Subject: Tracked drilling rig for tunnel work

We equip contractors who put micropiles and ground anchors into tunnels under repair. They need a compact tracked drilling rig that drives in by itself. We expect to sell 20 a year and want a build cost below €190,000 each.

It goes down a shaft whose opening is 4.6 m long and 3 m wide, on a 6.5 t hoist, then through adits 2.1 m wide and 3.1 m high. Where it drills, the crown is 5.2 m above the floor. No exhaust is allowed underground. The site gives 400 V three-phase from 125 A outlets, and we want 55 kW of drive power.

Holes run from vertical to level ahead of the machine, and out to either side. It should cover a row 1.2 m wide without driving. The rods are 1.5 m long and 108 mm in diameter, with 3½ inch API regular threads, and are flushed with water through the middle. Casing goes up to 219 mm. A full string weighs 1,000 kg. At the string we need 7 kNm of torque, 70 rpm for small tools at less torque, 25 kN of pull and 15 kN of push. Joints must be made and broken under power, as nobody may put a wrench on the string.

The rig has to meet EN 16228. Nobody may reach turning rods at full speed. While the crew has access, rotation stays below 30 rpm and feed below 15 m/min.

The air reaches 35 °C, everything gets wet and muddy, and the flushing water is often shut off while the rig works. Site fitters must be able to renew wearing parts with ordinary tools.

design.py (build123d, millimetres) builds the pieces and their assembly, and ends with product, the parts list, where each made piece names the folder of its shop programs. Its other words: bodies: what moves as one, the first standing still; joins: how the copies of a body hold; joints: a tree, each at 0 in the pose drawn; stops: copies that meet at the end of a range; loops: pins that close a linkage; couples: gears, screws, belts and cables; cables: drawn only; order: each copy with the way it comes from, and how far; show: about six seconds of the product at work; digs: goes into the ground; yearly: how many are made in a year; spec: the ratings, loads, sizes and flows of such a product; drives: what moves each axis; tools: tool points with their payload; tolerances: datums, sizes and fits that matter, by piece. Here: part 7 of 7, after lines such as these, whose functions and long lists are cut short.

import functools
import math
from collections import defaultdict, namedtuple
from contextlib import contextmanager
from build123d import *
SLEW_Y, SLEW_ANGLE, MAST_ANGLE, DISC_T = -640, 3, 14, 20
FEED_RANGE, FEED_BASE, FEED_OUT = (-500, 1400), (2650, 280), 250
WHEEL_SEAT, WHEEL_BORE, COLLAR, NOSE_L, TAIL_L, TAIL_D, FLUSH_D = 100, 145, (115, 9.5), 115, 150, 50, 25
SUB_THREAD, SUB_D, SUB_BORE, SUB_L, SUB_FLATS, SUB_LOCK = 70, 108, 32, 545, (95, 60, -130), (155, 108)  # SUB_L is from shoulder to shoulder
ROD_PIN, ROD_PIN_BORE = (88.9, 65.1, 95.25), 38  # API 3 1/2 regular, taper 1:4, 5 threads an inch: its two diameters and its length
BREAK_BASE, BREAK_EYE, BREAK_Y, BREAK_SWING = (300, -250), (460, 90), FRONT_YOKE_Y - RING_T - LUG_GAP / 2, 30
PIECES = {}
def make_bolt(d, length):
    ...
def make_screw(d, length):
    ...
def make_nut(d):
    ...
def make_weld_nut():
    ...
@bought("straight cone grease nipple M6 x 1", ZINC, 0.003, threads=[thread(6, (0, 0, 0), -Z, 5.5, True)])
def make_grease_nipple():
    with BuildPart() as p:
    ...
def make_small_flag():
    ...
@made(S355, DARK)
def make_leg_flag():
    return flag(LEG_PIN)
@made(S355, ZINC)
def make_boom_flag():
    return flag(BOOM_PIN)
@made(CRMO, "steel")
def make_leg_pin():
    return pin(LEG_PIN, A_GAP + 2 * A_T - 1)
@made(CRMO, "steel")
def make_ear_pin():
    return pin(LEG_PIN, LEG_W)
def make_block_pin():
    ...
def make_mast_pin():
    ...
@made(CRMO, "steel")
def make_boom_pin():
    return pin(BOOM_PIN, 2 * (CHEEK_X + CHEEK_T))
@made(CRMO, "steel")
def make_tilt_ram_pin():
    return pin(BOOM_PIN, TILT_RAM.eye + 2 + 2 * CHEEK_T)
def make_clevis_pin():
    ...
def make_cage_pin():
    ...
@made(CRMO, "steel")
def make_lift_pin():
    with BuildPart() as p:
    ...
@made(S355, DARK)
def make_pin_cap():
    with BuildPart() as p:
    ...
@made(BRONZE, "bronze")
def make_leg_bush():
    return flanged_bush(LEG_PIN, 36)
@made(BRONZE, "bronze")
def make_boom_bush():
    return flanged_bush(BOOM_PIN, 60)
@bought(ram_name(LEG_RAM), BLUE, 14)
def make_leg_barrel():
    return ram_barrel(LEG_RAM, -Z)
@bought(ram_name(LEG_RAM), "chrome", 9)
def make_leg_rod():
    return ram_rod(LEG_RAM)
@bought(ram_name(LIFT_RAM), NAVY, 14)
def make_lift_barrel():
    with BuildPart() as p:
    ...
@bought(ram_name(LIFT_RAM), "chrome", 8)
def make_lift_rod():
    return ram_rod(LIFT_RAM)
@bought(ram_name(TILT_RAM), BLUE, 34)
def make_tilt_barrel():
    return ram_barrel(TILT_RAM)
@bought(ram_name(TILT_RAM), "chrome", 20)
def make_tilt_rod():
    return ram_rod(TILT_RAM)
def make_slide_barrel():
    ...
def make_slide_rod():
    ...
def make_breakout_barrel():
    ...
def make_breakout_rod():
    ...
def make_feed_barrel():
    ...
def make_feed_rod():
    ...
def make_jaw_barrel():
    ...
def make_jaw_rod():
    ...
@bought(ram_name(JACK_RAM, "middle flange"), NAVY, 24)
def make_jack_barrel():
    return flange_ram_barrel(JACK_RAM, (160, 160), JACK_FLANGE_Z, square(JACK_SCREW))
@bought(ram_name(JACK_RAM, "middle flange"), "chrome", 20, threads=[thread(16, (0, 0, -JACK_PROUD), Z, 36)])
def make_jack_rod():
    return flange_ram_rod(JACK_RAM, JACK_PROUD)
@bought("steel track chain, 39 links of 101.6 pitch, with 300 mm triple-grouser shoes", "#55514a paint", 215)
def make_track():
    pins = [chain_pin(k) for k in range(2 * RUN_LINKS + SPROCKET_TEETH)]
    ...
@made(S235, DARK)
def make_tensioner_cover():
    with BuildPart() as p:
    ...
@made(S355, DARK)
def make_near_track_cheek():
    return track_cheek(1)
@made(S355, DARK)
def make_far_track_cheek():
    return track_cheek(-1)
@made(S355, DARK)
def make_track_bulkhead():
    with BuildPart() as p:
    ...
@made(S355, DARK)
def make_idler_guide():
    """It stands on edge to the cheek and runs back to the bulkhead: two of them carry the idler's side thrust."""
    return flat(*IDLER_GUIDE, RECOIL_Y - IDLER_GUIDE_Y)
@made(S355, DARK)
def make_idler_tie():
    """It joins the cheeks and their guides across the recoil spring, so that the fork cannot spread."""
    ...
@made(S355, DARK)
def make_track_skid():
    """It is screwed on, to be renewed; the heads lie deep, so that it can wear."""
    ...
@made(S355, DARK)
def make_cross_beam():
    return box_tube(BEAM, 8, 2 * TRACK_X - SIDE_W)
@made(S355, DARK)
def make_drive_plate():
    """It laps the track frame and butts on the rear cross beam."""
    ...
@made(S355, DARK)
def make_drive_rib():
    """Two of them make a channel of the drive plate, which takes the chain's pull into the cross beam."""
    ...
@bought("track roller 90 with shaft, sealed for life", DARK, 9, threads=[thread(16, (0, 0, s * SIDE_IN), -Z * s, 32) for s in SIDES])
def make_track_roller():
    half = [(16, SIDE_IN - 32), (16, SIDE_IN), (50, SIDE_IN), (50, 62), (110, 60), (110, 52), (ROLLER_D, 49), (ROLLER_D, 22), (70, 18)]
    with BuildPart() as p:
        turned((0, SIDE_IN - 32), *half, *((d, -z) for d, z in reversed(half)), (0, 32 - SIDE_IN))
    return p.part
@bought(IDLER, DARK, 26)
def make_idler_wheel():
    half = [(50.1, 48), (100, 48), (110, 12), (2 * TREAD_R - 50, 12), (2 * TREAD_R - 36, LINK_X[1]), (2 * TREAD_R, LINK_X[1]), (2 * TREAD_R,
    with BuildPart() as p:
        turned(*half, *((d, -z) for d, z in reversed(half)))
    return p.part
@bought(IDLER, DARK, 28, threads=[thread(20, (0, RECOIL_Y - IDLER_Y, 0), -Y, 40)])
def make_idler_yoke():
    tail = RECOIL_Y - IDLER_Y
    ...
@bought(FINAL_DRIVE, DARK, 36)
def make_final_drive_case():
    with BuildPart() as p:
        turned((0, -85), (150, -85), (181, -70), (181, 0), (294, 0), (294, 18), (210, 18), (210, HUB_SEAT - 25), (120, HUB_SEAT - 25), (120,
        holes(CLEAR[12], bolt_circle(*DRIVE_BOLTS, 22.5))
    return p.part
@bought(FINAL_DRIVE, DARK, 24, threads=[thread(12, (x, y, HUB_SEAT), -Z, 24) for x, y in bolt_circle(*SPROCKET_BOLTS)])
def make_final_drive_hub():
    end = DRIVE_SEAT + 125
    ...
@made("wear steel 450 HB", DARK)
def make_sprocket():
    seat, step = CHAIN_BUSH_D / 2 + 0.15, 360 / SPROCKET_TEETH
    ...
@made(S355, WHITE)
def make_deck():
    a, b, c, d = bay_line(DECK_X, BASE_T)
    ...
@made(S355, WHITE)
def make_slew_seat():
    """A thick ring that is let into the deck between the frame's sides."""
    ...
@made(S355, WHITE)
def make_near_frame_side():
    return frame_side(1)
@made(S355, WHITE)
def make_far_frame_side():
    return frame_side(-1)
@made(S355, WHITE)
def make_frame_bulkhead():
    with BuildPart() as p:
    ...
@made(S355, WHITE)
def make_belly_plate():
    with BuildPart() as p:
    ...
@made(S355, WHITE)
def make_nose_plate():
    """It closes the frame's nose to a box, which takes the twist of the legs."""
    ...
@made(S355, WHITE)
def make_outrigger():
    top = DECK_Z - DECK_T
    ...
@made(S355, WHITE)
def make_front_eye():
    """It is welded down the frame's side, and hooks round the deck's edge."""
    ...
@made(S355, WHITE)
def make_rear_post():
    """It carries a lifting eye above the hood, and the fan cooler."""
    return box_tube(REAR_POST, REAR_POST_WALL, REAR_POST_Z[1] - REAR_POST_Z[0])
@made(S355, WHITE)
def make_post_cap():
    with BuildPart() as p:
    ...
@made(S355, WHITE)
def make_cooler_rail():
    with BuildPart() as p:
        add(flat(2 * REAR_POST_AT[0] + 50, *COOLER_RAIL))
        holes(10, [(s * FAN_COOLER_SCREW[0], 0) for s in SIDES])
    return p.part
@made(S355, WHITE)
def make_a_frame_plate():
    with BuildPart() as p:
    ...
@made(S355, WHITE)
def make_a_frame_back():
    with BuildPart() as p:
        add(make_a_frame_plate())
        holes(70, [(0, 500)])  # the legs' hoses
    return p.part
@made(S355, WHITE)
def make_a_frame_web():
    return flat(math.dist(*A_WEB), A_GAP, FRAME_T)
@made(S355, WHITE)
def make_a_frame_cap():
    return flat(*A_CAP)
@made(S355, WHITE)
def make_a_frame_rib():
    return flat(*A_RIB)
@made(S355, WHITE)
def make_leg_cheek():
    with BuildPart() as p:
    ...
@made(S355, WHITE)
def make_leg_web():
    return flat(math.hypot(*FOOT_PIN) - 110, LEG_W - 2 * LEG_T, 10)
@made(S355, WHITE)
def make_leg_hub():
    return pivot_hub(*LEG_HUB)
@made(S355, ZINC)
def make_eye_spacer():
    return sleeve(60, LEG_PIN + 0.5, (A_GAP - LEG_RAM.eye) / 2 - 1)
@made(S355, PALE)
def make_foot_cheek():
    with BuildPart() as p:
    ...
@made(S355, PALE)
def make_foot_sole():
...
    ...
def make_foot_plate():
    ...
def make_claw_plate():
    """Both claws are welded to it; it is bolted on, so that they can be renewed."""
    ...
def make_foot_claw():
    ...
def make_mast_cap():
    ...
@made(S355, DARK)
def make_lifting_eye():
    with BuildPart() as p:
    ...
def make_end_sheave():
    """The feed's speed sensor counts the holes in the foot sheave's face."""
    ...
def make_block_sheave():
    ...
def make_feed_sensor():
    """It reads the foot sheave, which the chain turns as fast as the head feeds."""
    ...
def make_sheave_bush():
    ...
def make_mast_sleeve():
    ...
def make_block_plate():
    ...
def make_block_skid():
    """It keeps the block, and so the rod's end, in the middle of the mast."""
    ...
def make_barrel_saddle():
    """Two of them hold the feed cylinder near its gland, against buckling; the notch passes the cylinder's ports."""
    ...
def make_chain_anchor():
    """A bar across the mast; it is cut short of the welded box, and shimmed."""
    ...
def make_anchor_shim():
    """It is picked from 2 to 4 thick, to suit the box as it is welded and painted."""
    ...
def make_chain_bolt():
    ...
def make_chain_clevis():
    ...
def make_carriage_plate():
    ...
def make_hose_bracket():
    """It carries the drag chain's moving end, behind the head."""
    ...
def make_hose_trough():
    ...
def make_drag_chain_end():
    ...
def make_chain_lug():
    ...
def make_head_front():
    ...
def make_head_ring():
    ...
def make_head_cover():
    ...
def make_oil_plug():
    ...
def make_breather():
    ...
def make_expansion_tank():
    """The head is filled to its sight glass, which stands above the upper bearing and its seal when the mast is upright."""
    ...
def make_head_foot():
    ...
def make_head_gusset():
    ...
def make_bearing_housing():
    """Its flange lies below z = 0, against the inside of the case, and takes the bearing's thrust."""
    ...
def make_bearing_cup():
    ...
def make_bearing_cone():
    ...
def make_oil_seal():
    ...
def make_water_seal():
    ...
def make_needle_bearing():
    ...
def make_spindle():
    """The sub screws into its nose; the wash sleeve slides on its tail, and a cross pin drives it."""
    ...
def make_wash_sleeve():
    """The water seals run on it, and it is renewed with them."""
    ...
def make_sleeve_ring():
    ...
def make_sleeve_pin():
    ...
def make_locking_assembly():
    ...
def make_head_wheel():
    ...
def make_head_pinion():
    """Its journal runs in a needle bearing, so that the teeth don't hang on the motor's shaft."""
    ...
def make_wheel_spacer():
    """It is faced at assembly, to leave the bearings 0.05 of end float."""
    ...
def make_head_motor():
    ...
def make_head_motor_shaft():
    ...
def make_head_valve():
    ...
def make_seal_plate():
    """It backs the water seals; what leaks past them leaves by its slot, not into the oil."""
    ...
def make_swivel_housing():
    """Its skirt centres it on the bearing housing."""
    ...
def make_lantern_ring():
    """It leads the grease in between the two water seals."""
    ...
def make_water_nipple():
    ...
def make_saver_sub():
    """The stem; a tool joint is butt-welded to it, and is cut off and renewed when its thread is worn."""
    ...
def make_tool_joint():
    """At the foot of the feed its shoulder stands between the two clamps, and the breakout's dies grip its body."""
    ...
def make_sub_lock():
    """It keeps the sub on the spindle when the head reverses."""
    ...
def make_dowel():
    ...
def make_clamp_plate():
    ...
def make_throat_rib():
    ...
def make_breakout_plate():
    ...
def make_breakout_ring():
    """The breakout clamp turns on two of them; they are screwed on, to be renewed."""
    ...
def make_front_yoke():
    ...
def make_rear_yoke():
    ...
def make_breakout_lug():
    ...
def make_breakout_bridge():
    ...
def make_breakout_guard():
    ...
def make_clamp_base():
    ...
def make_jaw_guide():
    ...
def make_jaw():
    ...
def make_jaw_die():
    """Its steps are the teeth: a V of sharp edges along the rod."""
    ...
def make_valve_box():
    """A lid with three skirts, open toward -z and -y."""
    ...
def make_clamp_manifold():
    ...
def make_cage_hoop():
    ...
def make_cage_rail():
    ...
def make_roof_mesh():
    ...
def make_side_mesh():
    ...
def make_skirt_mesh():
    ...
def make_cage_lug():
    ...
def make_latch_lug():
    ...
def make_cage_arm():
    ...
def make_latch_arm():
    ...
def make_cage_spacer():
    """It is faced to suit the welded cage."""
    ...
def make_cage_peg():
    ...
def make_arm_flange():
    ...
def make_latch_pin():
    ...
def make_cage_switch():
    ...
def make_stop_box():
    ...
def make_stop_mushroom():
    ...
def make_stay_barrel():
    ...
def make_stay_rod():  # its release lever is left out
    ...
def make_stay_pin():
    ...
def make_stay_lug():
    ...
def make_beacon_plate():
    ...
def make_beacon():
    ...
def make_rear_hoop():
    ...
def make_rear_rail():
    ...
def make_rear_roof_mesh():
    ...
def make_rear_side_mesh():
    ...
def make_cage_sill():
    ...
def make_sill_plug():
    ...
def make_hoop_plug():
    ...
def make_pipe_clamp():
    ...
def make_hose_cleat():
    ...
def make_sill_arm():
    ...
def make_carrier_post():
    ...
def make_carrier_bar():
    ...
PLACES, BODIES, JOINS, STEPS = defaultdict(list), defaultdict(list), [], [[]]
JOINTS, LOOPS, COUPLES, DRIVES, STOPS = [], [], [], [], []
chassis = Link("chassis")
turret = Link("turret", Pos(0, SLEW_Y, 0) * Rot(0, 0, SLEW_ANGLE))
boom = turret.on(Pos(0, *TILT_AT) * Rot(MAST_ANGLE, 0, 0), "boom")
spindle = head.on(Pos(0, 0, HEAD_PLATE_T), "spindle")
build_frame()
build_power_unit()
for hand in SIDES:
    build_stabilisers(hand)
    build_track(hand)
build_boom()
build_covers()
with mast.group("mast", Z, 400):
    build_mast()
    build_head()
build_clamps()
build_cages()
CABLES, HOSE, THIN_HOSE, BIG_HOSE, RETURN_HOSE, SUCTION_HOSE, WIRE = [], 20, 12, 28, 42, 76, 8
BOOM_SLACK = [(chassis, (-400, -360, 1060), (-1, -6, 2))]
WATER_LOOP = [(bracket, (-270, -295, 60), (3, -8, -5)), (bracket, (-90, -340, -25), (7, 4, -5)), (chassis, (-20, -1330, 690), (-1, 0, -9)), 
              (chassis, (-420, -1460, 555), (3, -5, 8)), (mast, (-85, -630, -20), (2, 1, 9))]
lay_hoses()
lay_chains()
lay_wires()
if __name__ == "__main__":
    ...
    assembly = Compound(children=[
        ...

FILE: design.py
        *[place * make_tilt_eye_lug() for place in PLACES["Tilt eye lug"]],  # Tilt eye lug
        *[place * make_bracket_cheek() for place in PLACES["Bracket cheek"]],  # Bracket cheek
        *[place * make_hose_guide() for place in PLACES["Hose guide"]],  # Hose guide
        *[place * make_hose_bush() for place in PLACES["Hose bush"]],  # Hose bush
        *[place * make_seat_dowel() for place in PLACES["Seat dowel"]],  # Seat dowel
        *[place * make_roll_ring() for place in PLACES["Roll ring"]],  # Roll ring
        *[place * make_roll_worm() for place in PLACES["Roll worm"]],  # Roll worm
        *[place * make_roll_motor() for place in PLACES["Roll motor"]],  # Roll motor
        *[place * make_roll_case() for place in PLACES["Roll case"]],  # Roll case
        *[place * make_bolt(16, 90) for place in PLACES["Bolt M16x90"]],  # Bolt M16x90
        *[place * make_motor_cover() for place in PLACES["Motor cover"]],  # Motor cover
        *[place * make_edge_ring() for place in PLACES["Edge ring"]],  # Edge ring
        *[place * make_service_hatch() for place in PLACES["Service hatch"]],  # Service hatch
        *[place * make_oil_cooler() for place in PLACES["Oil cooler"]],  # Oil cooler
        *[place * make_screw(8, 12) for place in PLACES["Screw M8x12"]],  # Screw M8x12
        *[place * make_near_hood() for place in PLACES["Near hood"]],  # Near hood
        *[place * make_hood_latch() for place in PLACES["Hood latch"]],  # Hood latch
        *[place * make_hood_washer() for place in PLACES["Hood washer"]],  # Hood washer
        *[place * make_far_hood() for place in PLACES["Far hood"]],  # Far hood
        *[place * make_fan_cooler() for place in PLACES["Fan cooler"]],  # Fan cooler
        *[place * make_console_shell() for place in PLACES["Console shell"]],  # Console shell
        *[place * make_weld_nut() for place in PLACES["Weld nut"]],  # Weld nut
        *[place * make_console_shelf() for place in PLACES["Console shelf"]],  # Console shelf
        *[place * make_console_end() for place in PLACES["Console end"]],  # Console end
        *[place * make_stop_button() for place in PLACES["Stop button"]],  # Stop button
        *[place * make_stop_button_nut() for place in PLACES["Stop button nut"]],  # Stop button nut
        *[place * make_start_button() for place in PLACES["Start button"]],  # Start button
        *[place * make_mode_switch() for place in PLACES["Mode switch"]],  # Mode switch
        *[place * make_enabling_switch() for place in PLACES["Enabling switch"]],  # Enabling switch
        *[place * make_lever_panel() for place in PLACES["Lever panel"]],  # Lever panel
        *[place * make_bottle_bracket() for place in PLACES["Bottle bracket"]],  # Bottle bracket
        *[place * make_bolt(6, 10) for place in PLACES["Bolt M6x10"]],  # Bolt M6x10
        *[place * make_extinguisher() for place in PLACES["Extinguisher"]],  # Extinguisher
        *[place * make_cradle_base() for place in PLACES["Cradle base"]],  # Cradle base
        *[place * make_cradle_wall() for place in PLACES["Cradle wall"]],  # Cradle wall
        *[place * make_cradle_tie() for place in PLACES["Cradle tie"]],  # Cradle tie
        *[place * make_cradle_ledge() for place in PLACES["Cradle ledge"]],  # Cradle ledge
        *[place * make_clevis_lug() for place in PLACES["Clevis lug"]],  # Clevis lug
        *[place * make_guide_pad() for place in PLACES["Guide pad"]],  # Guide pad
        *[place * make_guide_spacer() for place in PLACES["Guide spacer"]],  # Guide spacer
        *[place * make_mast_back() for place in PLACES["Mast back"]],  # Mast back
        *[place * make_mast_side() for place in PLACES["Mast side"]],  # Mast side
        *[place * make_hose_cleat() for place in PLACES["Hose cleat"]],  # Hose cleat
        *[place * make_mast_face() for place in PLACES["Mast face"]],  # Mast face
        *[place * make_foot_plate() for place in PLACES["Foot plate"]],  # Foot plate
        *[place * make_face_rail() for place in PLACES["Face rail"]],  # Face rail
        *[place * make_back_rail() for place in PLACES["Back rail"]],  # Back rail
        *[place * make_feed_stop() for place in PLACES["Feed stop"]],  # Feed stop
        *[place * make_claw_plate() for place in PLACES["Claw plate"]],  # Claw plate
        *[place * make_foot_claw() for place in PLACES["Foot claw"]],  # Foot claw
        *[place * make_pipe_clamp() for place in PLACES["Pipe clamp"]],  # Pipe clamp
        *[place * make_mast_grommet() for place in PLACES["Mast grommet"]],  # Mast grommet
        *[place * make_chain_anchor() for place in PLACES["Chain anchor"]],  # Chain anchor
        *[place * make_chain_clevis() for place in PLACES["Chain clevis"]],  # Chain clevis
        *[place * make_anchor_shim() for place in PLACES["Anchor shim"]],  # Anchor shim
        *[place * make_bolt(12, 30) for place in PLACES["Bolt M12x30"]],  # Bolt M12x30
        *[place * make_mast_sleeve() for place in PLACES["Mast sleeve"]],  # Mast sleeve
        *[place * make_end_sheave() for place in PLACES["End sheave"]],  # End sheave
        *[place * make_feed_sensor() for place in PLACES["Feed sensor"]],  # Feed sensor
        *[place * make_sheave_bush() for place in PLACES["Sheave bush"]],  # Sheave bush
        *[place * make_mast_pin() for place in PLACES["Mast pin"]],  # Mast pin
        *[place * make_feed_barrel() for place in PLACES["Feed barrel"]],  # Feed barrel
        *[place * make_feed_rod() for place in PLACES["Feed rod"]],  # Feed rod
        *[place * make_block_plate() for place in PLACES["Block plate"]],  # Block plate
        *[place * make_block_skid() for place in PLACES["Block skid"]],  # Block skid
        *[place * make_bolt(20, 100) for place in PLACES["Bolt M20x100"]],  # Bolt M20x100
        *[place * make_nut(20) for place in PLACES["Nut M20"]],  # Nut M20
        *[place * make_block_sheave() for place in PLACES["Block sheave"]],  # Block sheave
        *[place * make_block_pin() for place in PLACES["Block pin"]],  # Block pin
        *[place * make_barrel_saddle() for place in PLACES["Barrel saddle"]],  # Barrel saddle
        *[place * make_bolt(12, 25) for place in PLACES["Bolt M12x25"]],  # Bolt M12x25
        *[place * make_mast_cap() for place in PLACES["Mast cap"]],  # Mast cap
        *[place * make_slide_barrel() for place in PLACES["Slide barrel"]],  # Slide barrel
        *[place * make_slide_rod() for place in PLACES["Slide rod"]],  # Slide rod
        *[place * make_clevis_pin() for place in PLACES["Clevis pin"]],  # Clevis pin
        *[place * make_small_flag() for place in PLACES["Small flag"]],  # Small flag
        *[place * make_carriage_plate() for place in PLACES["Carriage plate"]],  # Carriage plate
        *[place * make_chain_lug() for place in PLACES["Chain lug"]],  # Chain lug
        *[place * make_chain_bolt() for place in PLACES["Chain bolt"]],  # Chain bolt
        *[place * make_guide_shim() for place in PLACES["Guide shim"]],  # Guide shim
        *[place * make_guide_keeper() for place in PLACES["Guide keeper"]],  # Guide keeper
        *[place * make_head_foot() for place in PLACES["Head foot"]],  # Head foot
        *[place * make_head_front() for place in PLACES["Head front"]],  # Head front
        *[place * make_head_gusset() for place in PLACES["Head gusset"]],  # Head gusset
        *[place * make_bearing_housing() for place in PLACES["Bearing housing"]],  # Bearing housing
        *[place * make_oil_seal() for place in PLACES["Oil seal"]],  # Oil seal
        *[place * make_needle_bearing() for place in PLACES["Needle bearing"]],  # Needle bearing
        *[place * make_head_ring() for place in PLACES["Head ring"]],  # Head ring
        *[place * make_dowel() for place in PLACES["Dowel"]],  # Dowel
        *[place * make_spindle() for place in PLACES["Spindle"]],  # Spindle
        *[place * make_locking_assembly() for place in PLACES["Locking assembly"]],  # Locking assembly
        *[place * make_head_wheel() for place in PLACES["Head wheel"]],  # Head wheel
        *[place * make_wheel_spacer() for place in PLACES["Wheel spacer"]],  # Wheel spacer
        *[place * make_bearing_cup() for place in PLACES["Bearing cup"]],  # Bearing cup
        *[place * make_bearing_cone() for place in PLACES["Bearing cone"]],  # Bearing cone
        *[place * make_head_cover() for place in PLACES["Head cover"]],  # Head cover
        *[place * make_screw(12, 120) for place in PLACES["Screw M12x120"]],  # Screw M12x120
        *[place * make_oil_plug() for place in PLACES["Oil plug"]],  # Oil plug
        *[place * make_screw(6, 8) for place in PLACES["Screw M6x8"]],  # Screw M6x8
        *[place * make_bolt(16, 45) for place in PLACES["Bolt M16x45"]],  # Bolt M16x45
        *[place * make_head_motor() for place in PLACES["Head motor"]],  # Head motor
        *[place * make_head_motor_shaft() for place in PLACES["Head motor shaft"]],  # Head motor shaft
        *[place * make_head_pinion() for place in PLACES["Head pinion"]],  # Head pinion
        *[place * make_screw(12, 30) for place in PLACES["Screw M12x30"]],  # Screw M12x30
        *[place * make_wash_sleeve() for place in PLACES["Wash sleeve"]],  # Wash sleeve
        *[place * make_sleeve_ring() for place in PLACES["Sleeve ring"]],  # Sleeve ring
        *[place * make_sleeve_pin() for place in PLACES["Sleeve pin"]],  # Sleeve pin
        *[place * make_seal_plate() for place in PLACES["Seal plate"]],  # Seal plate
        *[place * make_swivel_housing() for place in PLACES["Swivel housing"]],  # Swivel housing
        *[place * make_water_seal() for place in PLACES["Water seal"]],  # Water seal
        *[place * make_lantern_ring() for place in PLACES["Lantern ring"]],  # Lantern ring
        *[place * make_screw(10, 35) for place in PLACES["Screw M10x35"]],  # Screw M10x35
        *[place * make_water_nipple() for place in PLACES["Water nipple"]],  # Water nipple
        *[place * make_expansion_tank() for place in PLACES["Expansion tank"]],  # Expansion tank
        *[place * make_breather() for place in PLACES["Breather"]],  # Breather
        *[place * make_head_valve() for place in PLACES["Head valve"]],  # Head valve
        *[place * make_screw(10, 65) for place in PLACES["Screw M10x65"]],  # Screw M10x65
        *[place * make_sub_lock() for place in PLACES["Sub lock"]],  # Sub lock
        *[place * make_saver_sub() for place in PLACES["Saver sub"]],  # Saver sub
        *[place * make_tool_joint() for place in PLACES["Tool joint"]],  # Tool joint
        *[place * make_hose_bracket() for place in PLACES["Hose bracket"]],  # Hose bracket
        *[place * make_drag_chain_end() for place in PLACES["Drag chain end"]],  # Drag chain end
        *[place * make_bolt(10, 25) for place in PLACES["Bolt M10x25"]],  # Bolt M10x25
        *[place * make_clamp_plate() for place in PLACES["Clamp plate"]],  # Clamp plate
        *[place * make_jaw_guide() for place in PLACES["Jaw guide"]],  # Jaw guide
        *[place * make_throat_rib() for place in PLACES["Throat rib"]],  # Throat rib
        *[place * make_clamp_base() for place in PLACES["Clamp base"]],  # Clamp base
        *[place * make_front_yoke() for place in PLACES["Front yoke"]],  # Front yoke
        *[place * make_breakout_lug() for place in PLACES["Breakout lug"]],  # Breakout lug
        *[place * make_valve_box() for place in PLACES["Valve box"]],  # Valve box
        *[place * make_breakout_plate() for place in PLACES["Breakout plate"]],  # Breakout plate
        *[place * make_breakout_bridge() for place in PLACES["Breakout bridge"]],  # Breakout bridge
        *[place * make_breakout_ring() for place in PLACES["Breakout ring"]],  # Breakout ring
        *[place * make_rear_yoke() for place in PLACES["Rear yoke"]],  # Rear yoke
        *[place * make_bolt(12, 45) for place in PLACES["Bolt M12x45"]],  # Bolt M12x45
        *[place * make_breakout_barrel() for place in PLACES["Breakout barrel"]],  # Breakout barrel
        *[place * make_breakout_rod() for place in PLACES["Breakout rod"]],  # Breakout rod
        *[place * make_jaw_barrel() for place in PLACES["Jaw barrel"]],  # Jaw barrel
        *[place * make_jaw_rod() for place in PLACES["Jaw rod"]],  # Jaw rod
        *[place * make_jaw() for place in PLACES["Jaw"]],  # Jaw
        *[place * make_screw(16, 90) for place in PLACES["Screw M16x90"]],  # Screw M16x90
        *[place * make_jaw_die() for place in PLACES["Jaw die"]],  # Jaw die
        *[place * make_screw(10, 30) for place in PLACES["Screw M10x30"]],  # Screw M10x30
        *[place * make_screw(16, 50) for place in PLACES["Screw M16x50"]],  # Screw M16x50
        *[place * make_breakout_guard() for place in PLACES["Breakout guard"]],  # Breakout guard
        *[place * make_clamp_manifold() for place in PLACES["Clamp manifold"]],  # Clamp manifold
        *[place * make_arm_flange() for place in PLACES["Arm flange"]],  # Arm flange
        *[place * make_latch_arm() for place in PLACES["Latch arm"]],  # Latch arm
        *[place * make_cage_peg() for place in PLACES["Cage peg"]],  # Cage peg
        *[place * make_cage_switch() for place in PLACES["Cage switch"]],  # Cage switch
        *[place * make_bolt(6, 25) for place in PLACES["Bolt M6x25"]],  # Bolt M6x25
        *[place * make_stop_box() for place in PLACES["Stop box"]],  # Stop box
        *[place * make_stop_mushroom() for place in PLACES["Stop mushroom"]],  # Stop mushroom
        *[place * make_screw(6, 70) for place in PLACES["Screw M6x70"]],  # Screw M6x70
        *[place * make_sill_arm() for place in PLACES["Sill arm"]],  # Sill arm
        *[place * make_cage_arm() for place in PLACES["Cage arm"]],  # Cage arm
        *[place * make_cage_sill() for place in PLACES["Cage sill"]],  # Cage sill
        *[place * make_rear_hoop() for place in PLACES["Rear hoop"]],  # Rear hoop
        *[place * make_rear_rail() for place in PLACES["Rear rail"]],  # Rear rail
        *[place * make_rear_roof_mesh() for place in PLACES["Rear roof mesh"]],  # Rear roof mesh
        *[place * make_rear_side_mesh() for place in PLACES["Rear side mesh"]],  # Rear side mesh
        *[place * make_sill_plug() for place in PLACES["Sill plug"]],  # Sill plug
        *[place * make_carrier_post() for place in PLACES["Carrier post"]],  # Carrier post
        *[place * make_carrier_bar() for place in PLACES["Carrier bar"]],  # Carrier bar
        *[place * make_hose_trough() for place in PLACES["Hose trough"]],  # Hose trough
        *[place * make_cage_hoop() for place in PLACES["Cage hoop"]],  # Cage hoop
        *[place * make_cage_rail() for place in PLACES["Cage rail"]],  # Cage rail
        *[place * make_latch_lug() for place in PLACES["Latch lug"]],  # Latch lug
        *[place * make_cage_lug() for place in PLACES["Cage lug"]],  # Cage lug
        *[place * make_stay_lug() for place in PLACES["Stay lug"]],  # Stay lug
        *[place * make_roof_mesh() for place in PLACES["Roof mesh"]],  # Roof mesh
        *[place * make_side_mesh() for place in PLACES["Side mesh"]],  # Side mesh
        *[place * make_skirt_mesh() for place in PLACES["Skirt mesh"]],  # Skirt mesh
        *[place * make_hoop_plug() for place in PLACES["Hoop plug"]],  # Hoop plug
        *[place * make_beacon_plate() for place in PLACES["Beacon plate"]],  # Beacon plate
        *[place * make_beacon() for place in PLACES["Beacon"]],  # Beacon
        *[place * make_cage_spacer() for place in PLACES["Cage spacer"]],  # Cage spacer
        *[place * make_cage_pin() for place in PLACES["Cage pin"]],  # Cage pin
        *[place * make_latch_pin() for place in PLACES["Latch pin"]],  # Latch pin
        *[place * make_stay_barrel() for place in PLACES["Stay barrel"]],  # Stay barrel
        *[place * make_stay_rod() for place in PLACES["Stay rod"]],  # Stay rod
        *[place * make_stay_pin() for place in PLACES["Stay pin"]],  # Stay pin
    ])

AT_THE_JOINT = {"slew": -SLEW_ANGLE, "lift": 18, "tilt": 94, "roll": 0, "slide": -250, "feed": FEED_RANGE[0], "spindle": -1080}

product = {
    "name": "Crawler drill rig for micropiles and tunnel anchors",
    "yearly": 20,
    "pieces": PIECES,
    "bodies": BODIES,
    # Bolts and screws from M10 are grade 10.9; all are set with thread locker, those through the cabinet's back on sealing washers.
    "joins": JOINS,
    # Dowel holes are reamed through both pieces once these are lined up and screwed together: the head's case on a mandrel, the rear yoke on the breakout rings.
    "tolerances": {"together": [["Head front", "Head ring"], ["Head ring", "Head cover"], ["Clamp base", "Rear yoke"]]},
    "joints": JOINTS,
    "stops": STOPS,
    "loops": LOOPS,
    "couples": COUPLES,
    "drives": DRIVES,
    "tools": [{"on": "Tool joint-1", "at": spindle.point(0, 0, -NOSE_L - SUB_L - ROD_PIN[2]), "payload_kg": 1000}],

    # Supply: 400 V 3~ 125 A from the site, inlet -> lockable main switch, both in the sealed supply box -> soft starter with fuses and two contactors -> motor (55 kW, 98 A),
    # in 4 x 1 x 50 mm2, 90 C, each core in its own rubber sheath. The cooler's fan (0.55 kW, 1.5 A, 4 x 1 mm2) has a breaker behind the contactors, and runs with the motor.
    # The supply's earth core ends on the cabinet's stud; from there one wire runs to the frame's earth bolt, and one with the motor's cores to its case. The thermistors have their own cable.
    # 24 V 20 A from the power supply, behind the starter's control fuses -> controller (5 A), safety controller (2.9 A with contactors, relays, sensors and creep valve), stop board (fuse 6.3 A) -> valve drivers (4.8 A).
    # Safety controller <- three stop buttons (console, and each side of the clamps), the radio receiver's stop relays, cage switch (it feeds its 24 V and 0 V), key, enabling switch
    # and start button, two channels each, with test pulses; <- a speed sensor on each head motor, a two-channel one at the feed's foot sheave, and the creep valve's position switch; -> the creep valve's coil (1.2 A).
    # A stop button, the transmitter's stop or a lost link drops both contactors and both force-guided relays of the stop board. They close again only when their NC contacts have all reported back
    # and the start button is pressed and let go; the controller then gives the starter its run command.
    # The open cage drops the relays and the creep valve's coil, so the motor runs on, and that valve's spring throttles head and feed (30 rpm, 10 m/min at most).
    # With the key at creep the relays close only while that valve reports creep and the enabling switch is held in its middle position; a held lever then works clamps, head and feed.
    # Above 30 rpm or 12 m/min of feed, or if the two channels of either differ, the safety controller drops relays and contactors, whatever the controller puts out.
    # Controller, 34 of its 48 outputs -> 14 valve sections, two dump valves, three clamp selectors (coils of 1.2 A, four at a time) and beacon (0.3 A).
    # Controller <- lever panel (CAN, 0.2 A), the limit switches that end the ranges of slew and roll, the filter's level and clogging switches,
    # and the tank's thermometer: at 75 C the beacon flashes, at 85 C the run command is taken away.
    # Oil, 250 bar: load-sensing pump -> near bank (both tracks, lift, tilt, head, slew, feed at 170 bar, near jack); gear pump -> far bank (both legs, roll, slide, clamps, far jack),
    # which idles through its dump valve while the rig drills. The pump, both track motors and the head drain their cases into the leak manifold.
    # Return oil (some 17 kW of heat at full load) -> water cooler -> fan cooler -> filter. With no water the fan cooler alone holds it 34 K above the air.
    # Water: site -> water cooler -> valve -> swivel. The head's gear case is full of oil, up into its expansion tank.
    # The brakes of tracks, slew and roll are springs that their motors' oil releases; each cylinder has its load-holding valve.
    "cables": CABLES,
    "order": STEPS[0],
    "digs": ["Foot claw-1", "Foot claw-2"],
    "show": [
        {"move": {"near track": 180, "far track": 180}, "seconds": 0.5},
        {"move": {"near leg": 49, "far leg": 49, "near foot": 24, "far foot": 24, "near jack": 228, "far jack": 228}, "seconds": 0.8},
        {"move": {"lift": 18, "tilt": 94, "slew": 10, "feed": 1400}, "seconds": 1.6},
        {"move": {"roll": 20, "slew": -SLEW_ANGLE}, "seconds": 0.7},
        {"move": {"roll": 0, "slide": -250}, "seconds": 0.5},
        {"move": AT_THE_JOINT, "seconds": 1.7, "steady": True},
        {"move": {**AT_THE_JOINT, "near clamp jaw": 72, "far clamp jaw": 72, "breakout": BREAK_SWING}, "seconds": 0.4},
        {"move": {"near breakout jaw": 76, "far breakout jaw": 76}, "seconds": 0.3},
        {"move": {**AT_THE_JOINT, "breakout": 0, "spindle": AT_THE_JOINT["spindle"] + BREAK_SWING}, "seconds": 0.5},
    ],
    "spec": {"grams": 5500000, "volts": 400, "watts": 55000},
}
